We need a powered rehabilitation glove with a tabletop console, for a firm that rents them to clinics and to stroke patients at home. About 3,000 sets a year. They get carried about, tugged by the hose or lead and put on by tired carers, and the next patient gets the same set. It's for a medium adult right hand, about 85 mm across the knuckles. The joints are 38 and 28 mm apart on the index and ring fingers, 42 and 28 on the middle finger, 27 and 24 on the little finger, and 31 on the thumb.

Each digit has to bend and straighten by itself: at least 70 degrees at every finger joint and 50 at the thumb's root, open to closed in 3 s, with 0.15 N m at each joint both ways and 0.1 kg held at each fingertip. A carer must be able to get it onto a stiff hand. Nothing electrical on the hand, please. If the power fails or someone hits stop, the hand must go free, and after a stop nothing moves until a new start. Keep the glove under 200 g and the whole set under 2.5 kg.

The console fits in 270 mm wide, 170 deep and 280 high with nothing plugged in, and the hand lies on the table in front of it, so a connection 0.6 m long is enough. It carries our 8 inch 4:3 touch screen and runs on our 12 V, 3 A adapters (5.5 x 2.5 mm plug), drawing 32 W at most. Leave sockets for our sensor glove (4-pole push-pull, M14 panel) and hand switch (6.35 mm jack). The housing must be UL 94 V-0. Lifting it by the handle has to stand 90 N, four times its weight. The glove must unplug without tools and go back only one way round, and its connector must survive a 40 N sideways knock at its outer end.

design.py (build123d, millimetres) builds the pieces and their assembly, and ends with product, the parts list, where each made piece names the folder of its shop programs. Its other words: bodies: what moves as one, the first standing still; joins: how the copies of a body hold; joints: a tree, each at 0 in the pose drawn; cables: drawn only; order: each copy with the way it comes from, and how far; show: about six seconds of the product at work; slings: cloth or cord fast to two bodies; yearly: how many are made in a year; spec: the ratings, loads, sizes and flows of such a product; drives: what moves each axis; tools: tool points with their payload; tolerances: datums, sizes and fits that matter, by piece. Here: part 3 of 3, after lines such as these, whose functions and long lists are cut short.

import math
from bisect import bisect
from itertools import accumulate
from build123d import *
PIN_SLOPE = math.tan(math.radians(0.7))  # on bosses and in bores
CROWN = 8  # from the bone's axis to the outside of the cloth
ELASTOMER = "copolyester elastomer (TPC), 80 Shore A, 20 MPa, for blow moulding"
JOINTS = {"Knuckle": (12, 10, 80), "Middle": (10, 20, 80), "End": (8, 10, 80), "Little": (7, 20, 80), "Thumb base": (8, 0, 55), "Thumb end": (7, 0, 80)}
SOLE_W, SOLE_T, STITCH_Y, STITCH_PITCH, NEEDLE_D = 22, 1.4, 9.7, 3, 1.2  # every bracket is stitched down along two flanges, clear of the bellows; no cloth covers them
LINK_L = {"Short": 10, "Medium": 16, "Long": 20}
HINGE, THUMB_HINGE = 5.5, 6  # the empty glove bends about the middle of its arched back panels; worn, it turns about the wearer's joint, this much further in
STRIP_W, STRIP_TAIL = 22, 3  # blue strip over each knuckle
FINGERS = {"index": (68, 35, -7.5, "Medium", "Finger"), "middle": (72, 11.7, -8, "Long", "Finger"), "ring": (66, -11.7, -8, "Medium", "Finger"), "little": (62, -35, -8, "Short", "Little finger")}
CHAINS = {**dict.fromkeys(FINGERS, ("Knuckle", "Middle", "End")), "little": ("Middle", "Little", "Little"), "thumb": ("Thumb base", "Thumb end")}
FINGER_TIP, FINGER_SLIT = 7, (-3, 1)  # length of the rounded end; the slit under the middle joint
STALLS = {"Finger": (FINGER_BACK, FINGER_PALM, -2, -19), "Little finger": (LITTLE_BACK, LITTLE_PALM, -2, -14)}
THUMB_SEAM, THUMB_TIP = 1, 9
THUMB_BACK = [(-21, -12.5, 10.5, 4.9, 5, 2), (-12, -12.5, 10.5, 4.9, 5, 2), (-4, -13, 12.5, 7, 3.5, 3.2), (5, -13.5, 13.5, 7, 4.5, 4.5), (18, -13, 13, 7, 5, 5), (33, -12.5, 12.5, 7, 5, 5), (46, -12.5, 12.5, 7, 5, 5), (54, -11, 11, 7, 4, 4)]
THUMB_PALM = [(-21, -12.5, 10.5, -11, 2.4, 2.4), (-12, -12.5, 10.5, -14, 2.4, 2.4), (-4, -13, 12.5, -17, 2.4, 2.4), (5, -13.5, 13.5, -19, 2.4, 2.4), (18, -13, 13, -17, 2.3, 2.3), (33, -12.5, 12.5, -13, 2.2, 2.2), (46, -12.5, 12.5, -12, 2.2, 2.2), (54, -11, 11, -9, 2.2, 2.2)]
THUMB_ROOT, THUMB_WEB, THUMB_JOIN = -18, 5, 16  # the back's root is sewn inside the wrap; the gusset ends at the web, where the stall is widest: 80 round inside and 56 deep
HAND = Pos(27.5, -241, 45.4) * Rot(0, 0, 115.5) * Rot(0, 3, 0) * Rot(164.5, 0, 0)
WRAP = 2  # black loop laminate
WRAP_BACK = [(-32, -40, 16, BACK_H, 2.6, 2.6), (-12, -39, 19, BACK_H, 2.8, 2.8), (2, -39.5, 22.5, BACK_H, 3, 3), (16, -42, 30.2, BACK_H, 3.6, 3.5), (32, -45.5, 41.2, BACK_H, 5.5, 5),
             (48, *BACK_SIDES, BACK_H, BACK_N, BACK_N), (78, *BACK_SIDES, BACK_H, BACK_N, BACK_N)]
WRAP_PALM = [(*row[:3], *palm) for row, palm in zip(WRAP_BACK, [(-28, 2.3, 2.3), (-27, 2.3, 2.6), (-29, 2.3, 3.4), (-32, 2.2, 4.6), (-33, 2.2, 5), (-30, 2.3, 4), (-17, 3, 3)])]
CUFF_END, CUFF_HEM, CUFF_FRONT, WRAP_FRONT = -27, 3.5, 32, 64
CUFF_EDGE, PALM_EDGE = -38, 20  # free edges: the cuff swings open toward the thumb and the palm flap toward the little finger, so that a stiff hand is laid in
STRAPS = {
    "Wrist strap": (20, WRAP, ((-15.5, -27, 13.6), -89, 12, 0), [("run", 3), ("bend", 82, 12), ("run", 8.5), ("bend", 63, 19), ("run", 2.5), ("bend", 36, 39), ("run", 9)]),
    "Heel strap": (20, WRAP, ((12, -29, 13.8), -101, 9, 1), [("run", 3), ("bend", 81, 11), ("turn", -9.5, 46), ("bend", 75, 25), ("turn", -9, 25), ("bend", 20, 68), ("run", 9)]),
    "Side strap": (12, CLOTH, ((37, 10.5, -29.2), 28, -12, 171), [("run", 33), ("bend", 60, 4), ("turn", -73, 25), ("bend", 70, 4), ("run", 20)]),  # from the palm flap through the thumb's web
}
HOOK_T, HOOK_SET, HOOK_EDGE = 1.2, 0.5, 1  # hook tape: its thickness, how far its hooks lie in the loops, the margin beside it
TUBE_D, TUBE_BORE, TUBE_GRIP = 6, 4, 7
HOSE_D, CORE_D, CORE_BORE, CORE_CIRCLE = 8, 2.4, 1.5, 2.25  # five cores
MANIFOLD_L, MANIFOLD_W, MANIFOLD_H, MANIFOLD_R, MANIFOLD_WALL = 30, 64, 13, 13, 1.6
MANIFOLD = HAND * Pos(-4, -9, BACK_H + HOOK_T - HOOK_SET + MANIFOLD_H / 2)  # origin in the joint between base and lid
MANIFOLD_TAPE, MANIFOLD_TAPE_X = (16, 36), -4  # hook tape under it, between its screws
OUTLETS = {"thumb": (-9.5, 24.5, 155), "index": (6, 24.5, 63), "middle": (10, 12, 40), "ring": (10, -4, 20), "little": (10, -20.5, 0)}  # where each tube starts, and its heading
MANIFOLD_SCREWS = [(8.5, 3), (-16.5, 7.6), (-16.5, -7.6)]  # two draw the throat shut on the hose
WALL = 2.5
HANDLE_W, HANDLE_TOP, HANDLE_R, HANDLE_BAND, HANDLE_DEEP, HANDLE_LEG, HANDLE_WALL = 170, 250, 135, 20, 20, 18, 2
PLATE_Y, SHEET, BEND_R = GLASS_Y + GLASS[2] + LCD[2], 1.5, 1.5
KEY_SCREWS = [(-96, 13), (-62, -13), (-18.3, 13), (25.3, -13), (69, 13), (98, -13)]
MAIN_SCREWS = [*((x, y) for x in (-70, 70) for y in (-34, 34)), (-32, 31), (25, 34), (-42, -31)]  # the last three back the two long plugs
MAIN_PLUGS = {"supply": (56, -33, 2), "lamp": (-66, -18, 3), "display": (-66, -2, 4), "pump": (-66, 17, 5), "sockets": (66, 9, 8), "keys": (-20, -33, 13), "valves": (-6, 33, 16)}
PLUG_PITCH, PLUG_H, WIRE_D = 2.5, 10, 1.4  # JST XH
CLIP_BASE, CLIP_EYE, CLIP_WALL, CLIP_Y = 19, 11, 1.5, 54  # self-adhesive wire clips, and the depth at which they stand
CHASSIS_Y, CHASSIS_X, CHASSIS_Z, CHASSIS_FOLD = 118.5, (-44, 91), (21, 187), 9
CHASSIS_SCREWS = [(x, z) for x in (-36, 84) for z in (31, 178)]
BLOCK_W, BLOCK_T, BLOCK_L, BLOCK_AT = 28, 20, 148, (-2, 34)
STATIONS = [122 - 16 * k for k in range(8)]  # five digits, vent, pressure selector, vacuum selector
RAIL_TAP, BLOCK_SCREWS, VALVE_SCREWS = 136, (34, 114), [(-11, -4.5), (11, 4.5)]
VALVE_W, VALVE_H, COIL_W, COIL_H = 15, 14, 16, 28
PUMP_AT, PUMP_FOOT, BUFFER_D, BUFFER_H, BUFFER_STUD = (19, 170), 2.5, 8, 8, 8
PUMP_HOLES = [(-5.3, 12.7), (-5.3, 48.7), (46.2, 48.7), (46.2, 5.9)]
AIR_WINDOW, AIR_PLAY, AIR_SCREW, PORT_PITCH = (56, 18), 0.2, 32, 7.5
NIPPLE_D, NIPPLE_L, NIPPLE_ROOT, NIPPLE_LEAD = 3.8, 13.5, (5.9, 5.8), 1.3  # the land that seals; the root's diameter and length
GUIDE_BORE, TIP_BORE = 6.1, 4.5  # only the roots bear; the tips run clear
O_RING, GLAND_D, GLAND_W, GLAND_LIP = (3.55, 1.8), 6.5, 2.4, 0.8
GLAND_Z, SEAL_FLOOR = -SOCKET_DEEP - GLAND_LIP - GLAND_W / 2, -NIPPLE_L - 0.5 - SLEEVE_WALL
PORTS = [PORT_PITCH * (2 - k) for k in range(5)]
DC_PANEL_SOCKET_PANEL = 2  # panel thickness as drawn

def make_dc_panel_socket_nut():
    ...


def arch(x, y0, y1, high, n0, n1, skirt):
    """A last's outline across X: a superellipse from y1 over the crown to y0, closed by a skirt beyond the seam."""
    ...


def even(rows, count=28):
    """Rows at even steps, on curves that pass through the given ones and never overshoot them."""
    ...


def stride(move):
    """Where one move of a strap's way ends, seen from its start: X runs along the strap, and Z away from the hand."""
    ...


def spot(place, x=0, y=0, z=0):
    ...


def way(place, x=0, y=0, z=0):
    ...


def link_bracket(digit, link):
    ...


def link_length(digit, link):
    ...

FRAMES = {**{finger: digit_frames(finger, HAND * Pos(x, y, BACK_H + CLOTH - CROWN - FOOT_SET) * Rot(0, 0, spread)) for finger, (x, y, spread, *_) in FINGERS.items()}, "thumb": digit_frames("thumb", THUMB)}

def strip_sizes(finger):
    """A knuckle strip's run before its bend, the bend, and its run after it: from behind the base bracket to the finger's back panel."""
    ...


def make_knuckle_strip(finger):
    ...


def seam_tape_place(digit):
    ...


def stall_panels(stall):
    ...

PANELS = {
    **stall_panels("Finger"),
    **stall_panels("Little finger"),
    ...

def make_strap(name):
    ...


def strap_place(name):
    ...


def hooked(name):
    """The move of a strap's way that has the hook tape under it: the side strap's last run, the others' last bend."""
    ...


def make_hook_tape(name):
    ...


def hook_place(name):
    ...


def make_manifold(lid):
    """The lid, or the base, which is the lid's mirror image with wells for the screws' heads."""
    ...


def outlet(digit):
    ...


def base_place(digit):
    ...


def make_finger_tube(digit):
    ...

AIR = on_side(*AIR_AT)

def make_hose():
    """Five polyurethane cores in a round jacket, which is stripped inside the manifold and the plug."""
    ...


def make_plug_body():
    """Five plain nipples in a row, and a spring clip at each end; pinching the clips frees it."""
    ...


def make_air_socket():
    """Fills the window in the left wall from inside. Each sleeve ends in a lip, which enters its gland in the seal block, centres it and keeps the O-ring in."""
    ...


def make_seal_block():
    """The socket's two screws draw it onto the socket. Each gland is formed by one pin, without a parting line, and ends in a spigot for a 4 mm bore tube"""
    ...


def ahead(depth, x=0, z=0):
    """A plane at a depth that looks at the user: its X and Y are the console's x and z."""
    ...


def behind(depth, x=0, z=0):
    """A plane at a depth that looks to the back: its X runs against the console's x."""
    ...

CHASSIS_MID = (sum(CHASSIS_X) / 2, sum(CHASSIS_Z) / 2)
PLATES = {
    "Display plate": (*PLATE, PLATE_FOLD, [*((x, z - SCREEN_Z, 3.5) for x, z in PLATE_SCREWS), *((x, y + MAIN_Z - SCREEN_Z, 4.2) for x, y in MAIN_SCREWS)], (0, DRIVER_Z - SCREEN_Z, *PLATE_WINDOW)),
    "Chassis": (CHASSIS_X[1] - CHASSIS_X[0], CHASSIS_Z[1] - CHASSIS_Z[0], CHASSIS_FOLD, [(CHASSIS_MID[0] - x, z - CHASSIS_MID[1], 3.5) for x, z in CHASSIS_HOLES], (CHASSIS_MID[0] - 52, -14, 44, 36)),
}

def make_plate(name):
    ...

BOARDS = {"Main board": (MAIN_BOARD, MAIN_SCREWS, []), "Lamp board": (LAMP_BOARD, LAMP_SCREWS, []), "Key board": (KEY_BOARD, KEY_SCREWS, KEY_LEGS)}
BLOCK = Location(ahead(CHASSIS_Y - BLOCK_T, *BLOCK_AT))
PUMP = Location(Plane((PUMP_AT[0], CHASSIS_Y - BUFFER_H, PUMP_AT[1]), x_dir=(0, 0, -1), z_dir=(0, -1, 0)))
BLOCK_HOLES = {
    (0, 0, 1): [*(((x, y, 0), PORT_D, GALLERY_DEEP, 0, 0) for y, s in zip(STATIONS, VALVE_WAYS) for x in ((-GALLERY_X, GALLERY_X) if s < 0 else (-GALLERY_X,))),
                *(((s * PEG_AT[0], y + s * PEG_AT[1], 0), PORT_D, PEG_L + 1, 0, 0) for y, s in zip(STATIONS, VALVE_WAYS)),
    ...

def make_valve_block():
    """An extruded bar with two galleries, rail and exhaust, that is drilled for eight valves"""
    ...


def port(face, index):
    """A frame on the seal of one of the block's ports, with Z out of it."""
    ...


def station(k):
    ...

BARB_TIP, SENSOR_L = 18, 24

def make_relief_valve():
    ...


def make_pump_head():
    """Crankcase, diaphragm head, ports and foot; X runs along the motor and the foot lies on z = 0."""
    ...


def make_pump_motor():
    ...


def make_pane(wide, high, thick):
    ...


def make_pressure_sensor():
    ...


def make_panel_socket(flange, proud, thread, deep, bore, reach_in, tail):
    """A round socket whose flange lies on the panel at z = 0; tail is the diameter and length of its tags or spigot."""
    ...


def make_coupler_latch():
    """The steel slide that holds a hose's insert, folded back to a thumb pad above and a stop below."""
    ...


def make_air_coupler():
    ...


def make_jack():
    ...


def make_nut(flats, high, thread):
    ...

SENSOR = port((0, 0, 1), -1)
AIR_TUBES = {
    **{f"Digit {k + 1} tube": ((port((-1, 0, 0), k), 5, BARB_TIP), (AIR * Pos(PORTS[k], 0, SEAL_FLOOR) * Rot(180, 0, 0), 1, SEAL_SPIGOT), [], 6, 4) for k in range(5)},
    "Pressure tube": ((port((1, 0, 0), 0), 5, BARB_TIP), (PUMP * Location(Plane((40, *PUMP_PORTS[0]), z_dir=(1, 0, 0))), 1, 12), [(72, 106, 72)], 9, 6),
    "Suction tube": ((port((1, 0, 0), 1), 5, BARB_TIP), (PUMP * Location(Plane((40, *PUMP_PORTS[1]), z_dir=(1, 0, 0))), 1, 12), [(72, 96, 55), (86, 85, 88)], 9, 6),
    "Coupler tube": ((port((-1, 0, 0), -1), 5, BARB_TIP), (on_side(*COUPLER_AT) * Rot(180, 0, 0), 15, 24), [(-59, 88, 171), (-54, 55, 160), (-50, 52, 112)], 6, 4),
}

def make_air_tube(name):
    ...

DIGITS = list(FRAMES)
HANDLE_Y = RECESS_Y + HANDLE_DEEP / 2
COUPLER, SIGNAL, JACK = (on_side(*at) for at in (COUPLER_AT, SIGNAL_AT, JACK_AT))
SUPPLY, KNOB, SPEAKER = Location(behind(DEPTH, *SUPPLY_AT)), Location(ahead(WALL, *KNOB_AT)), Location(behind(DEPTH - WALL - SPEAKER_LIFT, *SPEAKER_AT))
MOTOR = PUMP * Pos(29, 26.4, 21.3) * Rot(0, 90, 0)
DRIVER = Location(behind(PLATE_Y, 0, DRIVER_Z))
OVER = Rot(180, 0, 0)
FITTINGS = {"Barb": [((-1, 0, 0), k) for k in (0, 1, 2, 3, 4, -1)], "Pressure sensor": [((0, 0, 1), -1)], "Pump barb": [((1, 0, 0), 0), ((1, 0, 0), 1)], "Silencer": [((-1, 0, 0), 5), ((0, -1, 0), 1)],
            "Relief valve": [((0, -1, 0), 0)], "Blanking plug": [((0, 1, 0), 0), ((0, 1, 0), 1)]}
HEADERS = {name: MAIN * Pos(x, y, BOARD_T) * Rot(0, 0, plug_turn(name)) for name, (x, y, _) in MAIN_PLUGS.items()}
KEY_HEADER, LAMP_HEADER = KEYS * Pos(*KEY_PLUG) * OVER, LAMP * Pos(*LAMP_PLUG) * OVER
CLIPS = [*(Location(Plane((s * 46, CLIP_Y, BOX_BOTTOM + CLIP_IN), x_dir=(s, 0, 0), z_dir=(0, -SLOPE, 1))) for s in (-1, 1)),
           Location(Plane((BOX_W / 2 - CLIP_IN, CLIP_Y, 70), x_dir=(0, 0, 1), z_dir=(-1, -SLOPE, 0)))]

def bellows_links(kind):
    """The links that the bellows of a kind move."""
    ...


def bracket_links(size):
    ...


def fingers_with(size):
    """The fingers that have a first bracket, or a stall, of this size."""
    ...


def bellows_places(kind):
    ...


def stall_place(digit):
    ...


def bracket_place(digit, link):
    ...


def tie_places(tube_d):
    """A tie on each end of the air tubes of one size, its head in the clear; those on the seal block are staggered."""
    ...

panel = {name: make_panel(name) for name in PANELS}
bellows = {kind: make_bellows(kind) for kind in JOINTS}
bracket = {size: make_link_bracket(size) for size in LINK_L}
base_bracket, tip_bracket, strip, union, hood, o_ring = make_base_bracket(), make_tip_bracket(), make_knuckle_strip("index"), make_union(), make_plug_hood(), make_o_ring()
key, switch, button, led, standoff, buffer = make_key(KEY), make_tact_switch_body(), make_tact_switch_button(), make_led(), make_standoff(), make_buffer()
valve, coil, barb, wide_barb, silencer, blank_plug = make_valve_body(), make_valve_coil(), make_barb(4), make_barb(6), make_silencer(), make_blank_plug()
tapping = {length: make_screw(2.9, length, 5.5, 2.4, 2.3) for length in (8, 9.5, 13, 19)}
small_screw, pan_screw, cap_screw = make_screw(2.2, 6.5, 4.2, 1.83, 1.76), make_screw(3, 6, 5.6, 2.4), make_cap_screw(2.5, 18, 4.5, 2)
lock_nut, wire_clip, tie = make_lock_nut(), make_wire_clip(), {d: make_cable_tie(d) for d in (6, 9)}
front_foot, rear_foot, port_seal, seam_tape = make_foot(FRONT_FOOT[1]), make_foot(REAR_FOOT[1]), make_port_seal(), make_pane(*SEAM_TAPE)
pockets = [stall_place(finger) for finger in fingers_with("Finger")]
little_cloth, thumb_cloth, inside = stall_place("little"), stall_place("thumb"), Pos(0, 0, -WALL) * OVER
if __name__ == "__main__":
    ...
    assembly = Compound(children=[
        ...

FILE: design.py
        SUPPLY * Pos(0, 0, DC_PANEL_SOCKET_PANEL - WALL) * make_dc_panel_socket_nut(),  # Supply socket nut-1
        AIR * make_air_socket(),  # Air socket-1
        AIR * make_seal_block(),  # Seal block-1
        *[AIR * Pos(x, 0, GLAND_Z) * o_ring for x in PORTS],  # O-ring
        *[AIR * Pos(s * AIR_SCREW, 0) * tapping[19] for s in (-1, 1)],  # Air socket screw
        COUPLER * make_air_coupler(),  # Air coupler-1
        COUPLER * make_coupler_latch(),  # Air coupler latch-1
        COUPLER * inside * make_nut(14, 2.5, 12),  # Air coupler nut-1
        SIGNAL * make_panel_socket(18.5, 4, 14, 14, 9.5, 6, (8, 4)),  # Sensor glove socket-1
        SIGNAL * inside * make_nut(17, 3, 14),  # Sensor glove socket nut-1
        JACK * Pos(0, 0, -WALL) * make_jack(),  # Hand switch jack-1
        JACK * make_nut(12.7, 2, 9.5),  # Jack nut-1
        Location(behind(CHASSIS_Y, *CHASSIS_MID)) * make_plate("Chassis"),  # Chassis-1
        *[Location(ahead(CHASSIS_Y, x, z)) * tapping[9.5] for x, z in CHASSIS_SCREWS],  # Chassis screw
        BLOCK * make_valve_block(),  # Valve block-1
        *[BLOCK * Pos(0, y, -BLOCK_T - SHEET) * OVER * pan_screw for y in BLOCK_SCREWS],  # Block screw, thread lock
        *[station(k) * valve for k in range(len(STATIONS))],  # Valve
        *[station(k) * Pos(0, 0, VALVE_H) * coil for k in range(len(STATIONS))],  # Valve coil
        *[station(k) * Pos(x, y, VALVE_H) * cap_screw for k in range(len(STATIONS)) for x, y in VALVE_SCREWS],  # Valve screw, thread lock
        *[port(*at) * port_seal for ports in FITTINGS.values() for at in ports],  # Port seal
        *[port(*at) * barb for at in FITTINGS["Barb"]],  # Barb
        SENSOR * make_pressure_sensor(),  # Pressure sensor-1
        *[port(*at) * wide_barb for at in FITTINGS["Pump barb"]],  # Pump barb
        *[port(*at) * silencer for at in FITTINGS["Silencer"]],  # Silencer
        *[port(*at) * make_relief_valve() for at in FITTINGS["Relief valve"]],  # Relief valve
        *[port(*at) * blank_plug for at in FITTINGS["Blanking plug"]],  # Blanking plug
        PUMP * make_pump_head(),  # Pump head-1
        MOTOR * make_pump_motor(),  # Pump motor-1
        *[PUMP * Pos(x, y) * buffer for x, y in PUMP_HOLES],  # Pump buffer
        *[PUMP * Pos(x, y) * side * lock_nut for side in (Pos(0, 0, PUMP_FOOT), Pos(0, 0, -BUFFER_H - SHEET) * OVER) for x, y in PUMP_HOLES],  # Buffer nut
        Location() * make_air_tube("Digit 1 tube"),  # Digit 1 tube-1
        Location() * make_air_tube("Digit 2 tube"),  # Digit 2 tube-1
        Location() * make_air_tube("Digit 3 tube"),  # Digit 3 tube-1
        Location() * make_air_tube("Digit 4 tube"),  # Digit 4 tube-1
        Location() * make_air_tube("Digit 5 tube"),  # Digit 5 tube-1
        Location() * make_air_tube("Pressure tube"),  # Pressure tube-1
        Location() * make_air_tube("Suction tube"),  # Suction tube-1
        Location() * make_air_tube("Coupler tube"),  # Coupler tube-1
        *[place * tie[6] for place in tie_places(6)],  # Tube tie
        *[place * tie[9] for place in tie_places(9)],  # Pump tube tie
        AIR * make_plug_body(),  # Plug body-1
        *[AIR * Rot(0, 0, turn) * Rot(90, 0, 0) * hood for turn in (0, 180)],  # Plug hood
        Location() * make_hose(),  # Hose-1
        MANIFOLD * make_manifold(False),  # Manifold base-1
        MANIFOLD * make_manifold(True),  # Manifold lid-1
        *[MANIFOLD * Pos(x, y, -1.6) * OVER * small_screw for x, y in MANIFOLD_SCREWS],  # Manifold screw
        *[outlet(digit) * union for digit in DIGITS],  # Union
        Location() * make_finger_tube("index"),  # Index tube-1
        Location() * make_finger_tube("middle"),  # Middle tube-1
        Location() * make_finger_tube("ring"),  # Ring tube-1
        Location() * make_finger_tube("little"),  # Little tube-1
        Location() * make_finger_tube("thumb"),  # Thumb tube-1
        *[base_place(digit) * base_bracket for digit in DIGITS],  # Base bracket
        *[bracket_place(*link) * bracket["Medium"] for link in bracket_links("Medium")],  # Medium bracket
        bracket_place("middle", 1) * bracket["Long"],  # Long bracket-1
        *[bracket_place(*link) * bracket["Short"] for link in bracket_links("Short")],  # Short bracket
        *[bracket_place(digit, len(CHAINS[digit])) * tip_bracket for digit in DIGITS],  # Tip bracket
        *[place * bellows["Knuckle"] for place in bellows_places("Knuckle")],  # Knuckle bellows
        *[place * bellows["Middle"] for place in bellows_places("Middle")],  # Middle bellows
        *[place * bellows["End"] for place in bellows_places("End")],  # End bellows
        *[place * bellows["Little"] for place in bellows_places("Little")],  # Little bellows
        bellows_places("Thumb base")[0] * bellows["Thumb base"],  # Thumb base bellows-1
        bellows_places("Thumb end")[0] * bellows["Thumb end"],  # Thumb end bellows-1
        *[FRAMES[finger][0] * strip for finger in fingers_with("Medium")],  # Medium knuckle strip
        FRAMES["middle"][0] * make_knuckle_strip("middle"),  # Long knuckle strip-1
        FRAMES["little"][0] * make_knuckle_strip("little"),  # Short knuckle strip-1
        *[seam_tape_place(digit) * seam_tape for digit in DIGITS],  # Seam tape
        *[place * panel["Finger back"] for place in pockets],  # Finger back
        *[place * panel["Finger band"] for place in pockets],  # Finger band
        *[place * panel["Finger pocket"] for place in pockets],  # Finger pocket
        little_cloth * panel["Little finger back"],  # Little finger back-1

        little_cloth * panel["Little finger band"],  # Little finger band-1
        little_cloth * panel["Little finger pocket"],  # Little finger pocket-1
        thumb_cloth * panel["Thumb root back"],  # Thumb root back-1
        thumb_cloth * panel["Thumb tip back"],  # Thumb tip back-1
        thumb_cloth * panel["Thumb gusset"],  # Thumb gusset-1
        thumb_cloth * panel["Thumb pocket"],  # Thumb pocket-1
        HAND * panel["Wrap back"],  # Wrap back-1
        HAND * panel["Wrap cuff"],  # Wrap cuff-1
        HAND * panel["Wrap palm"],  # Wrap palm-1
        strap_place("Wrist strap") * make_strap("Wrist strap"),  # Wrist strap-1
        strap_place("Heel strap") * make_strap("Heel strap"),  # Heel strap-1
        strap_place("Side strap") * make_strap("Side strap"),  # Side strap-1
        hook_place("Wrist strap") * make_hook_tape("Wrist strap"),  # Wrist strap hook tape-1
        hook_place("Heel strap") * make_hook_tape("Heel strap"),  # Heel strap hook tape-1
        hook_place("Side strap") * make_hook_tape("Side strap"),  # Side strap hook tape-1
        MANIFOLD * Pos(MANIFOLD_TAPE_X, 0, -MANIFOLD_H / 2 - HOOK_T) * make_pane(*MANIFOLD_TAPE, HOOK_T),  # Manifold hook tape-1
    ])


# ---------------------------------------------------------------- the product

IVORY, BLACK, BLUE_CLOTH, BLACK_CLOTH = "#e6e2d8 plastic", "#17171a plastic", "#2450c0 fabric", "#121214 fabric"
BLUE_THREAD, GREY_THREAD = "#7d9be0 fabric", "#34343a fabric"
Y, Z = [0, 1, 0], [0, 0, 1]
FRONT, BELOW = [0, -1, 0], [0, 0, -1]


def xyz(vector):
    return [round(v, 4) for v in vector]


def copies(name, count, first=1):
    return [f"{name}-{k}" for k in range(first, first + count)]


def made(name, material, finish, folder=None, **more):
    return {name: {"folder": (folder or name).lower().replace(" ", "_"), "material": material, "finish": finish, **more}}


def bought(name, what, material=None, finish=None, grams=None, **more):
    return {name: {"bought": what, **({"material": material, "finish": finish, "grams": grams} if grams else {}), **more}}


def thread(male, d, pitch, z0, z1, x=0, y=0):
    return {"male": male, "d": d, "pitch": pitch, "from": [x, y, z0], "to": [x, y, z1]}


def hose_piece(name, what, material, finish, grams, d):
    return bought(name, what, material, finish, grams, flexible=True, tube=d)


def put(names, direction, travel=140):
    return {"put": [names] if isinstance(names, str) else names, "from": xyz(direction), "travel": travel}


def laid(*names):
    """Each tube is bent into place and pushed on at both ends, and then tied if it has ties"""
    return [step for name in names for step in ({"put": [name], "in_place": "threaded"}, *({"put": [tie], "in_place": "tied"} for tie in TIED if f"{TIED[tie]}-1" == name))]


def lead(d, finish, start, between, end):
    """A lead from one frame to another; each frame's Z points along the lead, away from its terminal."""
    points = [spot(start), *map(Vector, between), spot(end)]
    ways = [way(start, z=1), *((b - a).normalized() for a, b in zip(points, points[2:])), way(end, z=-1)]
    return {"d": d, "finish": finish, "through": [["base", xyz(p), xyz(w)] for p, w in zip(points, ways)]}


def plugged(name, pole=None):
    """The top of a plug on the main board, or of one of its poles, counted from 0."""
    return HEADERS[name] * Pos(0 if pole is None else (pole - (MAIN_PLUGS[name][2] - 1) / 2) * PLUG_PITCH, 0, PLUG_H)


def wires(start, spread, before_clips, name, poles):
    """Wires from terminals that lie spread apart to some poles of a plug; each has a place of its own in the clips on the way."""
    clips, first, loop = LOOMS[name]
    for k, (pole, colour) in enumerate(zip(poles, ("#b02020", "#202024", "#d8c030", "#e8e8e8"))):
        side, (row, column) = k - (len(poles) - 1) / 2, divmod(first + pole, 5)
        across, up = (column - 2) * (WIRE_D + 0.3), (row - 2) * (WIRE_D + 0.3)
        eyes = [spot(place, x, across, CLIP_WALL + CLIP_EYE / 2 + up) for place in clips for x in (-8, 0, 8)]
        near, far = [Vector(p) + way(start, side * WIRE_D) for p in before_clips], [Vector(p) + (0, across, up) for p in loop]
        yield lead(WIRE_D, f"{colour} plastic", start * Pos(side * spread, 0, 0), [*near, *eyes, *far, spot(plugged(name, pole), 0, 5, 11)], plugged(name, pole))


def seam(d, finish, spots, on):
    """Thread or binding through some spots, each on its body."""
    ways = [(spots[min(k + 1, len(spots) - 1)] - spots[max(k - 1, 0)]).normalized() for k in range(len(spots))]
    return {"d": d, "finish": finish, "through": [[body, xyz(p), xyz(w)] for body, p, w in zip(on, spots, ways)]}


def cross_seam(d, finish, place, body, rows, x, inset, y_from=-60):
    """A seam or a bound edge that runs across a shaped panel at x."""
    _, y0, y1, high, n0, n1 = min(even(rows, 200), key=lambda row: abs(row[0] - x))
    crown = arch(x, y0 + inset, y1 - inset, high - math.copysign(inset, high), n0, n1, 1).edges().filter_by(GeomType.BSPLINE)[0]
    spots = [spot(place, *p) for k in range(13) if (p := crown @ (k / 12)).Y > y_from]
    return seam(d, finish, spots, [body] * len(spots))


def tab_seams(name):
    """The box of stitches that holds a strap's hook tape, on the strap's outside."""
    wide, thick, _, moves = STRAPS[name]
    (kind, size, *radius), start, half = moves[hooked(name)], hook_place(name) * Pos(0, 0, HOOK_T), wide / 2 - 2.5
    shares = (0.08, 0.32, 0.56, 0.8)
    for row in (*([(share, y) for share in shares] for y in (-half, half)), *([(share, y) for y in (-half, half)] for share in (shares[0], shares[-1]))):
        spots = [spot(start * stride((kind, size * share, *radius)), 0, y, thick) for share, y in row]
        yield seam(0.6, BLUE_THREAD if name == "Side strap" else GREY_THREAD, spots, ["base"] * len(spots))


def tail_seam(finger):
    """The stitches across a knuckle strip's tail, which hold it to the wrap."""
    x = STRIP_TAIL / 2 - strip_sizes(finger)[0]
    return seam(1.2, BLUE_THREAD, [spot(FRAMES[finger][0], x, s * STITCH_Y, CROWN) for s in (-1, 1)], ["base"] * 2)


def overlock(digit):
    """The thread that is sewn over a pocket's edge, up one side, round the tip and down the other."""
    thumb, links, place = digit == "thumb", len(CHAINS[digit]), stall_place(digit)
    rows, tip = (THUMB_BACK, THUMB_TIP) if thumb else (STALLS[FINGERS[digit][4]][0], FINGER_TIP)
    end, half, joint = rows[-1][0], rows[-1][2], link_length(digit, links - 1)
    side = [*((row[0], row[2] + 0.3) for row in rows if row[0] >= 5), (end + 0.66 * tip, 0.72 * half + 0.2)]
    points = [*side, (end + tip + 0.3, 0), *((x, -y) for x, y in side[::-1])]
    return seam(1.2, BLUE_THREAD, [spot(place, *p) for p in points], [f"{digit} link {links - (x < joint)}" for x, _ in points])


# Each plug's loom: its clips, its first place in them, and the slack loop that lets the shells stand apart
LOOMS = {"valves": (CLIPS[1:], 0, [(88, 52, 140), (70, 50, 176), (30, 48, 172)]), "pump": (CLIPS[1:], 16, [(84, 56, 130), (72, 56, 156), (62, 46, 146)]),
         "sockets": (CLIPS[:1], 5, [(-82, 46, 30), (-88, 42, 90), (-82, 42, 146), (-60, 42, 140)]), "supply": (CLIPS[:1], 13, [(-74, 46, 32), (-78, 42, 90), (-60, 42, 100)]), "lamp": ([], 12, [])}
DISPLAY = "8 inch 4:3 TFT display 800 x 600 with capacitive touch glass and serial driver board, 12 V 4 W"
PUMP_UNIT = "diaphragm pump for pressure and vacuum, DC motor 12 V 10 W, 11 L/min, -75 to 150 kPa"
VALVE_UNIT = "3/2 solenoid valve for a manifold, 15 mm, 12 V 2 W, with gasket"
ENCODER = "rotary encoder 11 mm, 20 detents, 20 pulses, shaft 15, push switch"
# What fills or covers an opening in the housing is V-0 too, or metal.
LENS_GRADE, KEY_GRADE = "clear polycarbonate, UL 94 V-0", "silicone rubber, UL 94 V-0"
SUPPLY_UNIT, COUPLER_UNIT = "DC barrel socket, panel 5.5 x 2.5, M12, 24 V 5 A, body UL 94 V-0", "self-sealing air coupler, brass, panel M12, hose 4 mm"
SIGNAL_UNIT, JACK_UNIT = "push-pull socket, 4 poles, plastic, panel M14", "insulated jack socket for a 6.35 mm plug, 2 poles, panel 3/8-32, body UL 94 V-0"
SWITCH_UNIT, SPEAKER_UNIT = "tactile switch 6 x 6 x 4.3, surface mount, 1.6 N", "small loudspeaker 36 x 5.5, 8 ohm, 0.5 W"
TIES = {6: "Tube tie", 9: "Pump tube tie"}
M5 = [thread(True, 5, 0.8, 0, -4.5)]
BLOCK_THREADS = [{"male": False, "d": d, "pitch": {2.5: 0.45, 3: 0.5, 5: 0.8}[d], "from": list(mouth), "to": xyz(Vector(mouth) - Vector(face) * deep)}
                 for face, holes in BLOCK_HOLES.items() for mouth, _, _, d, deep in holes if d]

pieces = {
    **{name: piece for name in ("Front frame", "Rear shell", "Handle front", "Handle back") for piece in made(name, "PC-ABS V0", IVORY).values()},
    **made("Air socket", "PC-ABS V0", BLACK),
    **made("Lamp lens", "PC", "#cfd2dc plastic", grade=LENS_GRADE),
    **made("Knob", "PC-ABS V0", "#26202e plastic"),
    **made("Power key", "silicone", "#e8641e plastic", grade=KEY_GRADE),
    **made("Menu key", "silicone", "#dcae2c plastic", "Key", grade=KEY_GRADE),
    **made("Blue key", "silicone", "#8ec3e6 plastic", "Key", grade=KEY_GRADE),
    **made("Info key", "silicone", "#1c2466 plastic", "Key", grade=KEY_GRADE),
    **made("Display gasket", "foam", "black rubber"),
    **{name: piece for name in PLATES for piece in made(name, "aluminium 5052-H32", "aluminium").values()},
    **{name: piece for name in BOARDS for piece in made(name, "FR4", "#1d6b3a plastic").values()},
    **made("Valve block", "aluminium 6063-T6", "aluminium", threads=BLOCK_THREADS),
    **{name: piece for name in ("Seal block", "Plug body", "Plug hood", "Manifold base", "Manifold lid", "Union", *(f"{size} bracket" for size in ("Base", "Tip", *LINK_L)))
       for piece in made(name, "ABS", BLACK).values()},
    # The bellows work only in the elastomer grade; a rigid copolyester would not open.
    **{f"{kind} bellows": piece for kind in JOINTS for piece in made(f"{kind} bellows", "copolyester", BLACK, flexible=True, grade=ELASTOMER).values()},
    # The cloth is neoprene faced with stretch nylon, and the black wrap has a loop face
    **{name: piece for name in (*PANELS, *STRAPS, *(f"{size} knuckle strip" for size in LINK_L))
       for piece in made(name, "fabric", BLACK_CLOTH if name.startswith(("Wrap", "Wrist", "Heel")) else BLUE_CLOTH).values()},
    **{f"{name} hook tape": piece for name in STRAPS for piece in bought(name, "woven hook tape, nylon, sew-on, cut to size", "fabric", BLACK_CLOTH, 0.15).values()},
    **bought("Manifold hook tape", "woven hook tape, nylon, self-adhesive, 16 wide", "fabric", BLACK_CLOTH, 0.2),
    **bought("Seam tape", "woven nylon seam tape for neoprene, hot-melt backed, 13 wide", "fabric", BLUE_CLOTH, 0.05),
    **{name: {"bought": "TAPPING 2.9x19"} for name in ("Handle screw", "Air socket screw")},
    **bought("Shell screw", "TAPPING 2.9x13"),
    **{name: {"bought": "TAPPING 2.9x9.5"} for name in ("Plate screw", "Chassis screw")},
    **{name: {"bought": "TAPPING 2.9x8"} for name in ("Key board screw", "Lamp board screw")},
    **{name: {"bought": "ISO7045 M3x6"} for name in ("Main board screw", "Block screw, thread lock")},
    **bought("Manifold screw", "TAPPING 2.2x6.5"),
    **bought("Valve screw, thread lock", "ISO4762 M2.5x18"),
    **bought("Buffer nut", "ISO10511 M3"),
    **bought("Standoff", "STANDOFF M3x8"),
    **bought("Front foot", "FOOT 12x4"),
    **bought("Rear foot", "FOOT 12x6"),
    **bought("O-ring", "ORING 3.55x1.8"),
    "Lamp": {"bought": "LED 3", "finish": "#5a5cff plastic"},
    **bought("Touch glass", DISPLAY, "glass", "clear", 125),
    **bought("Screen", DISPLAY, "glass", "#14235c plastic", 59),
    **bought("Display module", DISPLAY, "PC", "#060608 plastic", 130),
    **bought("Display driver", DISPLAY, "FR4", "#1d4f8a plastic", 22),
    **{f"{name.title()} plug": piece for name, (_, _, poles) in MAIN_PLUGS.items()
       for piece in bought(name, f"JST XH header with plug, {poles} poles, 3 A", "PA6", "white plastic", round(0.1 + 0.15 * poles, 2)).values()},
    **bought("Wire clip", "self-adhesive wire clip 19 x 19, nylon, for a bundle of 11", "pa66", "natural white nylon", 0.9),
    **bought("Pressure sensor", "pressure sensor M5, -100 to 200 kPa, 5 V, output 0.5 to 4.5 V, three leads", "brass, nickel-plated", "nickel", 8, threads=M5),
    **bought("Key switch", SWITCH_UNIT, "pa6", "black plastic", 0.25),
    **bought("Key switch button", SWITCH_UNIT, "pom", "grey plastic", 0.025),
    **bought("Encoder", ENCODER, "zinc steel", "zinc steel", 4.5, threads=[thread(True, 7, 0.75, 0.5, 5)]),
    **bought("Encoder shaft", ENCODER, "aluminium", "aluminium", 1.05),
    **bought("Encoder nut", "panel nut M7 x 0.75", "steel", "zinc steel", 0.7, threads=[thread(False, 7, 0.75, 0, 2)]),
    **bought("Loudspeaker", SPEAKER_UNIT, "zinc steel", "zinc steel", 8.5),
    **bought("Loudspeaker cone", SPEAKER_UNIT, "paper or polyester film", "black", 0.26, flexible=True),
    **bought("Loudspeaker gasket", SPEAKER_UNIT, "grey board", "grey", 0.15),
    **bought("Loudspeaker terminals", SPEAKER_UNIT, "epoxy board with solder pads", "green", 0.057),
    **bought("Supply socket", SUPPLY_UNIT, "pa6, glass-filled", "black plastic", 2.01, threads=[thread(True, 12, 1, -14, 0)]),
    **bought("Supply socket contacts", SUPPLY_UNIT, "brass, nickel-plated", "nickel", 0.55),
    **bought("Supply socket nut", SUPPLY_UNIT, "brass, nickel-plated", "nickel", 2.07, threads=[thread(False, 12, 1, -6.3, -2)]),
    **bought("Air coupler nut", "panel nut M12 x 1", "brass", "chrome", 1.2, threads=[thread(False, 12, 1, 0, 2.5)]),
    **bought("Air coupler", COUPLER_UNIT, "brass, nickel-plated", "nickel", 30, threads=[thread(True, 12, 1, -14, 0)]),
    **bought("Air coupler latch", COUPLER_UNIT, "stainless steel 304", "stainless steel", 0.7),
    **bought("Sensor glove socket", SIGNAL_UNIT, "PPSU", "#9a9ca2 plastic", 4, threads=[thread(True, 14, 1, -14, 0)]),
    **bought("Sensor glove socket nut", "panel nut M14 x 1", "brass", "chrome", 2.4, threads=[thread(False, 14, 1, 0, 3)]),
    **bought("Hand switch jack", JACK_UNIT, "PA6", "black plastic", 7, threads=[thread(True, 9.5, 0.794, 0, 6)]),
    **bought("Jack nut", "panel nut 3/8-32", "brass, nickel-plated", "nickel", 1.17, threads=[thread(False, 9.5, 0.794, 0, 2)]),
    **bought("Valve", VALVE_UNIT, "PBT-GF30", "#b9bcc0 plastic", 10),
    **bought("Valve coil", VALVE_UNIT, "copper", "black plastic", 24),
    **bought("Port seal", "sealing washer M5, 5 x 8 x 0.7, NBR", "rubber NBR", "black rubber", 0.02),
    **bought("Barb", "hose barb fitting M5, hose 4 mm, straight, brass", "brass", "brass", 3.4, threads=M5),
    **bought("Pump barb", "hose barb fitting M5, hose 6 mm, straight, brass", "brass", "brass", 5, threads=M5),
    **bought("Silencer", "sintered silencer and filter M5", "brass", "brass", 3.5, threads=M5),
    **bought("Relief valve", "relief valve M5, opens at 130 kPa", "brass", "brass", 6, threads=M5),
    **bought("Blanking plug", "blanking plug M5", "brass", "brass", 2, threads=M5),
    **bought("Pump head", PUMP_UNIT, "PA6-GF30", "black plastic", 115),
    **bought("Pump motor", PUMP_UNIT, "steel", "zinc steel", 190),
    **bought("Pump buffer", "rubber buffer mount 8 x 8 M3, two studs 8 mm", "rubber", "black rubber", 2, threads=[thread(True, 3, 0.5, 0, BUFFER_STUD), thread(True, 3, 0.5, -BUFFER_H, -BUFFER_H - BUFFER_STUD)]),
    **{name: piece for name in TIES.values() for piece in bought(name, "cable tie 2.5 x 100, nylon, 80 N", "pa66", "natural white nylon", 0.15, flexible=True).values()},
    # The pump's two tubes are silicone, so that it floats on its buffers; the others are cut from the finger tubes' polyurethane, which stays open in its bends under vacuum.
    **{name: piece for name, (*_, d, bore) in AIR_TUBES.items() if d > TUBE_D for piece in hose_piece(name, f"silicone tube {d} x {bore}, 70 Shore A", "silicone", "#dfe3e0 plastic", 5, d).values()},
    **{name: piece for name, (*_, d, bore) in AIR_TUBES.items() if d == TUBE_D for piece in hose_piece(name, f"soft polyurethane tube {d} x {bore}", "TPU", BLACK, 2, d).values()},
    **{f"{digit.title()} tube": piece for digit in DIGITS
       for piece in hose_piece(digit, f"soft polyurethane tube {TUBE_D} x {TUBE_BORE}", "TPU", BLACK, 2.7 if digit == "thumb" else 0.7, TUBE_D).values()},
    **hose_piece("Hose", f"soft polyurethane hose {HOSE_D} mm with five cores {CORE_D} x {CORE_BORE}", "TPU", BLACK, 36, HOSE_D),
}


def named_joints(digit):
    return [(f"{digit} {joint}", kind) for joint, kind in zip(("base", "end") if digit == "thumb" else ("knuckle", "middle", "end"), CHAINS[digit])]


# The digits: for each, its chain of brackets, and the bellows and the cloth between each two.
bodies, joints, drives, slings, tools, joins, digit_steps = {"base": ["Front frame-1"], "knob": ["Encoder shaft-1", "Knob-1"]}, [], [], [], [], [], []
for n, digit in enumerate(DIGITS, 1):
    chain, thumb = CHAINS[digit], digit == "thumb"
    sizes = {link: link_bracket(digit, link) for link in range(1, len(chain))}
    brackets = [f"Base bracket-{n}", *(f"{size} bracket-{bracket_links(size).index((digit, link)) + 1}" for link, size in sizes.items()), f"Tip bracket-{n}"]
    links = ["base", *(f"{digit} link {k + 1}" for k in range(len(chain)))]
    if thumb:
        backs, palms = ["Thumb root back-1", "Thumb tip back-1"], ["Thumb gusset-1", "Thumb pocket-1"]
    else:
        back, *palms = (f"{name}-{fingers_with(FINGERS[digit][4]).index(digit) + 1}" for name in stall_panels(FINGERS[digit][4]))
        backs = [f"{sizes[1]} knuckle strip-{fingers_with(sizes[1]).index(digit) + 1}", back]
    tape = f"Seam tape-{n}"
    steps = [{"put": [brackets[0]]}]
    for k, (name, kind) in enumerate(named_joints(digit)):
        (_, rest, full), frame = JOINTS[kind], FRAMES[digit][k + 1]
        folds = f"{kind} bellows-{bellows_links(kind).index((digit, k + 1)) + 1}"
        bodies[links[k]].append(folds)
        bodies[links[k + 1]] = [brackets[k + 1]]
        joints.append({"name": name, "type": "hinge", "on": links[k], "moves": links[k + 1], "at": xyz(spot(frame, z=THUMB_HINGE if thumb else HINGE)), "axis": xyz(way(frame, y=1)), "range": [-rest, full - rest], "flexes": folds})
        # The glove bears a load only when it is worn, so the ratings are about the wearer's joint.
        # The joints of one digit share one air line, and move together; each is listed as a drive
        drives.append({"joint": name, "by": [folds, brackets[k + 1]], "rated": 0.15, "peak": 0.18, "speed": round(full / 3)})
        joins += [[folds, hard, "glue"] for hard in brackets[k:k + 2]]
        steps += [put(folds, way(FRAMES[digit][k], 1), 12), put(brackets[k + 1], way(frame, 1), 12)]
    # A finger's back reaches over three links and a pocket over two, and they bend with them; each is listed with one
    bodies[links[1]] += [backs[0], tape, palms[0]]
    bodies[links[2]].append(backs[1])
    bodies[links[-1]].append(palms[1])
    slings += [[backs[0], *links[:2]], [backs[1], links[1], links[-1]], *([[palms[1], *links[1:]]] if thumb else [])]
    joins += [[backs[0], other, "sew"] for other in (brackets[1], tape, palms[0] if thumb else brackets[0])]
    joins += [[backs[1], other, "sew"] for other in (*brackets[1:], tape, palms[1])] + [[palms[0], palms[1] if thumb else backs[1], "sew"]]
    joins += [[a, b, "sew"] for a, b in zip(["Wrap cuff-1" if thumb else "Wrap back-1", *backs], backs)]  # seam after seam, from the wrap to the tip
    joins += [[f"{digit.title()} tube-1", brackets[0], "glue"], [f"{digit.title()} tube-1", f"Union-{n}", "glue"], [f"Union-{n}", "Hose-1", "glue"]]
    tools.append({"on": brackets[-1], "at": xyz(spot(FRAMES[digit][-1], 15, 0, -10)), "payload_kg": 0.1})  # estimate: a 0.5 kg bottle in five digits
    # The chain is bonded and tried for leaks, and stitched to the back panels while they lie open; the palm panels then close the stall.
    digit_steps += [{"group": digit, "steps": [*steps, *(put(name, way(FRAMES[digit][2], z=-1), 25) for name in (*backs, tape, *palms))]}]
joints.append({"name": "knob", "type": "hinge", "on": "base", "moves": "knob", "at": xyz(spot(KNOB)), "axis": Y})

BOARD_PLUGS = [f"{name.title()} plug-1" for name in MAIN_PLUGS]
KEY_CAPS = ["Power key-1", "Menu key-1", *copies("Blue key", 4), "Info key-1"]
TUBE_ENDS = {**{f"Digit {k} tube": (f"Barb-{k}", "Seal block-1") for k in range(1, 6)}, "Pressure tube": ("Pump barb-1", "Pump head-1"), "Suction tube": ("Pump barb-2", "Pump head-1"),
             "Coupler tube": ("Barb-6", "Air coupler-1")}
TIED = {f"{TIES[d]}-{k}": name for d in TIES for k, name in enumerate((name for name in AIR_TUBES if AIR_TUBES[name][3] == d for _ in range(2)), 1)}
joins += [
    *([tie, f"{name}-1", "clamp"] for tie, name in TIED.items()),
    *([foot, "Front frame-1", "glue"] for foot in copies("Front foot", 2)), *([foot, "Rear shell-1", "glue"] for foot in copies("Rear foot", 2)),
    *([part, "Display module-1", "glue"] for part in ("Touch glass-1", "Screen-1", "Display driver-1")),
    ["Lamp lens-1", "Front frame-1", "glue"], ["Display gasket-1", "Front frame-1", "glue"], ["Loudspeaker gasket-1", "Rear shell-1", "glue"], ["Knob-1", "Encoder shaft-1", "press"],
    ["Handle back-1", "Handle front-1", "glue"],
    *([standoff, "Display plate-1", "press"] for standoff in copies("Standoff", len(MAIN_SCREWS))), *([name, "Rear shell-1", "glue"] for name in copies("Wire clip", len(CLIPS))),
    *([part, "Main board-1", "solder"] for part in BOARD_PLUGS), ["Lamp plug-2", "Lamp board-1", "solder"],
    *([part, "Key board-1", "solder"] for part in (*copies("Key switch", 7), *copies("Lamp", 2), "Encoder-1", "Keys plug-2")),
    *([f"{name}-1", spigot, "press"] for name, ends in TUBE_ENDS.items() for spigot in ends),
    ["Plug body-1", "Air socket-1", "snap"], ["Hose-1", "Plug body-1", "glue"], ["Plug hood-1", "Plug hood-2", "glue"],
    # The cuff is sewn to the back on the thumb's side only, and the palm flap on the little finger's side only.
    *([name, "Wrap back-1", "sew"] for name in ("Wrap cuff-1", "Wrap palm-1", "Wrist strap-1", "Heel strap-1")), ["Side strap-1", "Wrap palm-1", "sew"], ["Base bracket-5", "Wrap cuff-1", "sew"],
    *([f"{name} hook tape-1", f"{name}-1", "sew"] for name in STRAPS), ["Manifold hook tape-1", "Manifold base-1", "glue"],
    # The tapes' hooks lie in the wrap's loops, as worn. That is no lasting join: it bears 0.1 N/mm2 in shear, 20 N on the side strap and 40 on the others, and is peeled open by hand.
]

SCREWED_IN = [(f"{name}-{k}", at) for name, ports in FITTINGS.items() for k, at in enumerate(ports, 1)]
OUT, BACK_UP, MANIFOLD_UP = way(AIR, z=1), way(HAND, z=1), way(MANIFOLD, z=1)
order = [
    {"put": ["Front frame-1"]}, put("Lamp lens-1", Y), put("Display gasket-1", Y), put(["Touch glass-1", "Screen-1", "Display module-1", "Display driver-1"], Y),
    {"group": "display plate", "steps": [{"put": ["Display plate-1"]}, put(copies("Standoff", len(MAIN_SCREWS)), FRONT)]}, put("@display plate", Y), put(copies("Plate screw", 4), Y),
    {"group": "main board", "steps": [{"put": ["Main board-1"]}, put(BOARD_PLUGS, Y)]}, put("@main board", Y), put(copies("Main board screw", len(MAIN_SCREWS)), Y),
    put(KEY_CAPS, Y),
    {"group": "key board", "steps": [{"put": ["Key board-1"]}, *(put([f"Key switch-{k}", f"Key switch button-{k}"], FRONT) for k in range(1, 8)),
                                     put(copies("Lamp", 2), FRONT), put(["Encoder-1", "Encoder shaft-1"], FRONT), put("Keys plug-2", Y)]},
    put("@key board", Y), put(copies("Key board screw", len(KEY_SCREWS)), Y), put("Encoder nut-1", FRONT), put("Knob-1", FRONT),
    {"group": "lamp board", "steps": [{"put": ["Lamp board-1"]}, put("Lamp plug-2", Y)]}, put("@lamp board", Y), put(copies("Lamp board screw", 2), Y),
    {"group": "rear", "steps": [
        {"put": ["Rear shell-1"]}, {"group": "handle", "steps": [{"put": ["Handle front-1"]}, put("Handle back-1", Y)]}, put("@handle", Y), put(copies("Handle screw", 2), FRONT),
        put(["Loudspeaker-1", "Loudspeaker cone-1", "Loudspeaker gasket-1", "Loudspeaker terminals-1"], FRONT),
        put(["Supply socket-1", "Supply socket contacts-1"], Y), put("Supply socket nut-1", FRONT),
        put(["Air coupler-1", "Air coupler latch-1"], OUT), put("Sensor glove socket-1", OUT), put(["Air coupler nut-1", "Sensor glove socket nut-1"], -OUT, 30), put("Hand switch jack-1", -OUT, 12), put("Jack nut-1", OUT),
        {"group": "air socket", "steps": [{"put": ["Seal block-1"]}, put(copies("O-ring", 5), OUT), put("Air socket-1", OUT)]}, put("@air socket", -OUT, 12), put(copies("Air socket screw", 2), OUT),
        {"group": "air unit", "steps": [
            {"put": ["Valve block-1"]}, *(put([f"Valve-{k}", f"Valve coil-{k}"], FRONT) for k in range(1, 9)), put(copies("Valve screw, thread lock", 16), FRONT),
            *(put(name, way(port(*at), z=1)) for k, (fitting, at) in enumerate(SCREWED_IN, 1) for name in (f"Port seal-{k}", fitting)),
            put("Chassis-1", Y), put(copies("Block screw, thread lock", 2), Y),
            {"group": "pump", "steps": [{"put": ["Pump head-1", "Pump motor-1"]}, put(copies("Pump buffer", 4), Y), put(copies("Buffer nut", 3), FRONT),
                                        {"put": ["Buffer nut-4"], "path": [[0, -6, 0], [-60, 0, 0]]}]},
            put("@pump", FRONT), put(copies("Buffer nut", 4, 5), Y),
            *laid("Pressure tube-1", "Suction tube-1")]},
        put("@air unit", FRONT), put(copies("Chassis screw", 4), FRONT), put(copies("Wire clip", len(CLIPS)), FRONT), *laid(*(f"Digit {k} tube-1" for k in range(1, 6)), "Coupler tube-1")]},
    # All air tubes stay in the rear shell. Its four plugs go on with the shells 100 apart, and the clips keep the leads off the pump and out of the seam.
    put("@rear", Y), put(copies("Shell screw", 6), Y), put([*copies("Front foot", 2), *copies("Rear foot", 2)], BELOW),
    {"group": "glove", "steps": [
        {"put": ["Wrap back-1"]}, *(put(f"{name}-1", -BACK_UP) for name in ("Wrap cuff", "Wrap palm")),
        *(step for name, side in zip(STRAPS, (-1, -1, 1)) for step in ({"group": name.lower(), "steps": [{"put": [f"{name}-1"]}, put(f"{name} hook tape-1", way(HAND, -1), 40)]},
                                                                      put(f"@{name.lower()}", way(HAND, y=side), 60))),
        *(step for digit, group in zip(DIGITS, digit_steps) for step in (group, put(f"@{digit}", way(FRAMES[digit][0], z=1)))),
        {"group": "air lines", "steps": [
            {"put": ["Hose-1"]}, *(put(f"Union-{n}", way(outlet(digit), z=1), 12) for n, digit in enumerate(DIGITS, 1)), *laid(*(f"{digit.title()} tube-1" for digit in DIGITS)),
            put("Manifold base-1", -MANIFOLD_UP), put("Manifold lid-1", MANIFOLD_UP), put(copies("Manifold screw", len(MANIFOLD_SCREWS)), -MANIFOLD_UP), put("Manifold hook tape-1", -MANIFOLD_UP),
            put("Plug body-1", -OUT), put("Plug hood-1", way(AIR, y=-1)), put("Plug hood-2", way(AIR, y=1))]},
        put("@air lines", BACK_UP, 30)]},
    put("@glove", OUT, 30),
]


def pose(**flexion):
    """The joints' values at which each digit stands at a share of its full flexion."""
    return {name: round(share * JOINTS[kind][2] - JOINTS[kind][1]) for digit, share in flexion.items() for name, kind in named_joints(digit)}


OPEN = {**pose(**dict.fromkeys(DIGITS, 0)), "ring knuckle": -8, "little knuckle": -8}
product = {
    "name": "Pneumatic hand rehabilitation glove with console",
    "yearly": 3000,
    "pieces": pieces,
    "bodies": bodies,
    "joins": joins,
    "joints": joints,
    "drives": drives,
    "slings": slings,
    "tools": tools,
    # Supply: 12 V 3 A from the mains adapter, through the supply socket and a 3.15 A fuse to the main board. The power key works a latching switch there, without the controller;
    # behind it lie the display, the drive rail and the regulators for 5 V 0.5 A and 3.3 V 0.15 A. One lamp shows the adapter, the other the switch.
    # Drive rail: 12 V 2.2 A behind a high-side switch with a soft start, which a flip-flop holds on. A push on the run/stop knob clears that, and so does a watchdog if the controller hangs;
    # the rail then stays off until a new start: the pump stops, and all five digits vent through the valves at rest.
    # Pump motor 0.9 A: low-side MOSFET with pulse-width control; pressure sensor on the valve block: 5 V and analogue input; both on the 5-pole plug.
    # Eight valve coils of 0.17 A (five digits, vent, pressure, vacuum): a MOSFET each, 16-pole plug. Keys, lamps and the knob's encoder: key board, 13-pole lead.
    # Sensor glove: 5 V and serial line; hand switch: input; loudspeaker: class D amplifier; all on the 8-pole plug.
    # Display and touch: 12 V and serial line, 4-pole lead. Alarm lamp: lamp board, 3-pole plugs. The glove holds no electrics.
    "cables": [
        *wires(SUPPLY * Pos(0, -2, -18.5) * OVER * Rot(0, 0, 90), 4, [(-60, 92, 36), (-30, 72, 18)], "supply", (0, 1)),
        *wires(MOTOR * Pos(0, 0, 63) * Rot(0, 0, 90), 28, [(42, 84, 56), (22, 66, 28)], "pump", (4, 3)),
        *wires(SENSOR * Pos(0, 0, SENSOR_L), WIRE_D, [(0, 60, 170), (18, 58, 150), (18, 58, 40)], "pump", (0, 1, 2)),
        *(wire for k, y in enumerate(STATIONS) for wire in wires(BLOCK * Pos(0, y, VALVE_H + COIL_H + 3), 3, [(4, 44, BLOCK_AT[1] + y - 3), (22 - k, 46 + k, BLOCK_AT[1] + y - 18), *([(22 - k, 46 + k, 30)] if k < 7 else [])],
                                                                 "valves", (14 - 2 * k, 15 - 2 * k))),
        *wires(SIGNAL * Pos(0, 0, -18) * OVER, 1.8, [(-62, 82, 80), (-40, 74, 60), (-26, 60, 26)], "sockets", (4, 7, 5, 6)),
        *wires(JACK * Pos(0, 0, -WALL - 31) * OVER * Rot(0, 0, 90), 12, [(-46, 62, 52), (-28, 56, 28)], "sockets", (2, 3)),
        *wires(SPEAKER * Pos(0, -11.25, -4.3) * OVER, 3.2, [(-64, 116, 116), (-56, 114, 70), (-26, 70, 26)], "sockets", (1, 0)),
        *wires(LAMP_HEADER * Pos(0, 0, PLUG_H), 2 * PLUG_PITCH, [(80, 36, 190), (86, 38, 110)], "lamp", (0, 2)),
        lead(4, "#c8c8c8 plastic", KEY_HEADER * Pos(0, 0, PLUG_H), [(11, 42, 54)], plugged("keys")),
        lead(3, "#c8c8c8 plastic", DRIVER * Pos(44, 0, 9), [(-30, 36, 172), (50, 44, 160), (70, 48, 120)], plugged("display")),
        *(overlock(digit) for digit in DIGITS),
        *(row for name in STRAPS for row in tab_seams(name)),
        *(tail_seam(finger) for finger in FINGERS),
        *(cross_seam(1.2, BLUE_THREAD, stall_place("thumb"), "thumb link 1", THUMB_PALM, x, 0) for x in (THUMB_WEB, THUMB_JOIN)),
        cross_seam(0.6, GREY_THREAD, HAND, "base", WRAP_BACK, CUFF_END + CUFF_HEM, 0),
        cross_seam(0.6, GREY_THREAD, HAND, "base", WRAP_PALM, CUFF_END + CUFF_HEM, 0, CUFF_EDGE + 1),
        cross_seam(3, BLACK_CLOTH, HAND, "base", WRAP_BACK, CUFF_END, WRAP / 2),
        cross_seam(3, BLACK_CLOTH, HAND, "base", WRAP_PALM, CUFF_END, WRAP / 2, CUFF_EDGE + 1),
    ],
    "order": order,
    "show": [
        {"move": {**OPEN, "knob": 90}, "seconds": 0.6},
        {"move": pose(index=0.75, middle=0.75, ring=0.75, little=0.75, thumb=0.05), "seconds": 1.5},
        {"move": OPEN, "seconds": 1.3},
        {"move": pose(thumb=0.65), "seconds": 1},
        {"move": pose(index=0.45, thumb=0.25), "seconds": 1},
        {"move": dict.fromkeys(OPEN, 0), "seconds": 0.8},
    ],
    # The faces that squeeze the O-rings, and the sleeves that centre the plug in them, are held closer than a moulding's usual sizes and places.
    "tolerances": {name: {"features": [{"at": [x, 0, z], "d": d, "size": [-0.07, 0.07], "position": 0.14} for x in PORTS]}
                   for name, d, z in (("Seal block", GLAND_D, GLAND_Z), ("Plug body", NIPPLE_D, GLAND_Z), ("Air socket", round(GUIDE_BORE - NIPPLE_ROOT[1] * PIN_SLOPE, 2), -NIPPLE_ROOT[1] / 2))},
    "spec": {
        "grams": 2400,
        "volts": 12,
        "watts": 32,
        "loads": [{"on": "Handle back-1", "newtons": 90, "way": Z, "at": [0, HANDLE_Y + 4, HANDLE_TOP - HANDLE_BAND]}],  # four times the weight
        "flows": [{"of": "air", "bar": 1.1, "in": xyz(spot(port((-1, 0, 0), k), z=2)), "out": xyz(spot(bracket_place(digit, len(CHAINS[digit])), 7)), "bore": 1.4} for k, digit in enumerate(OUTLETS)],
    },
}
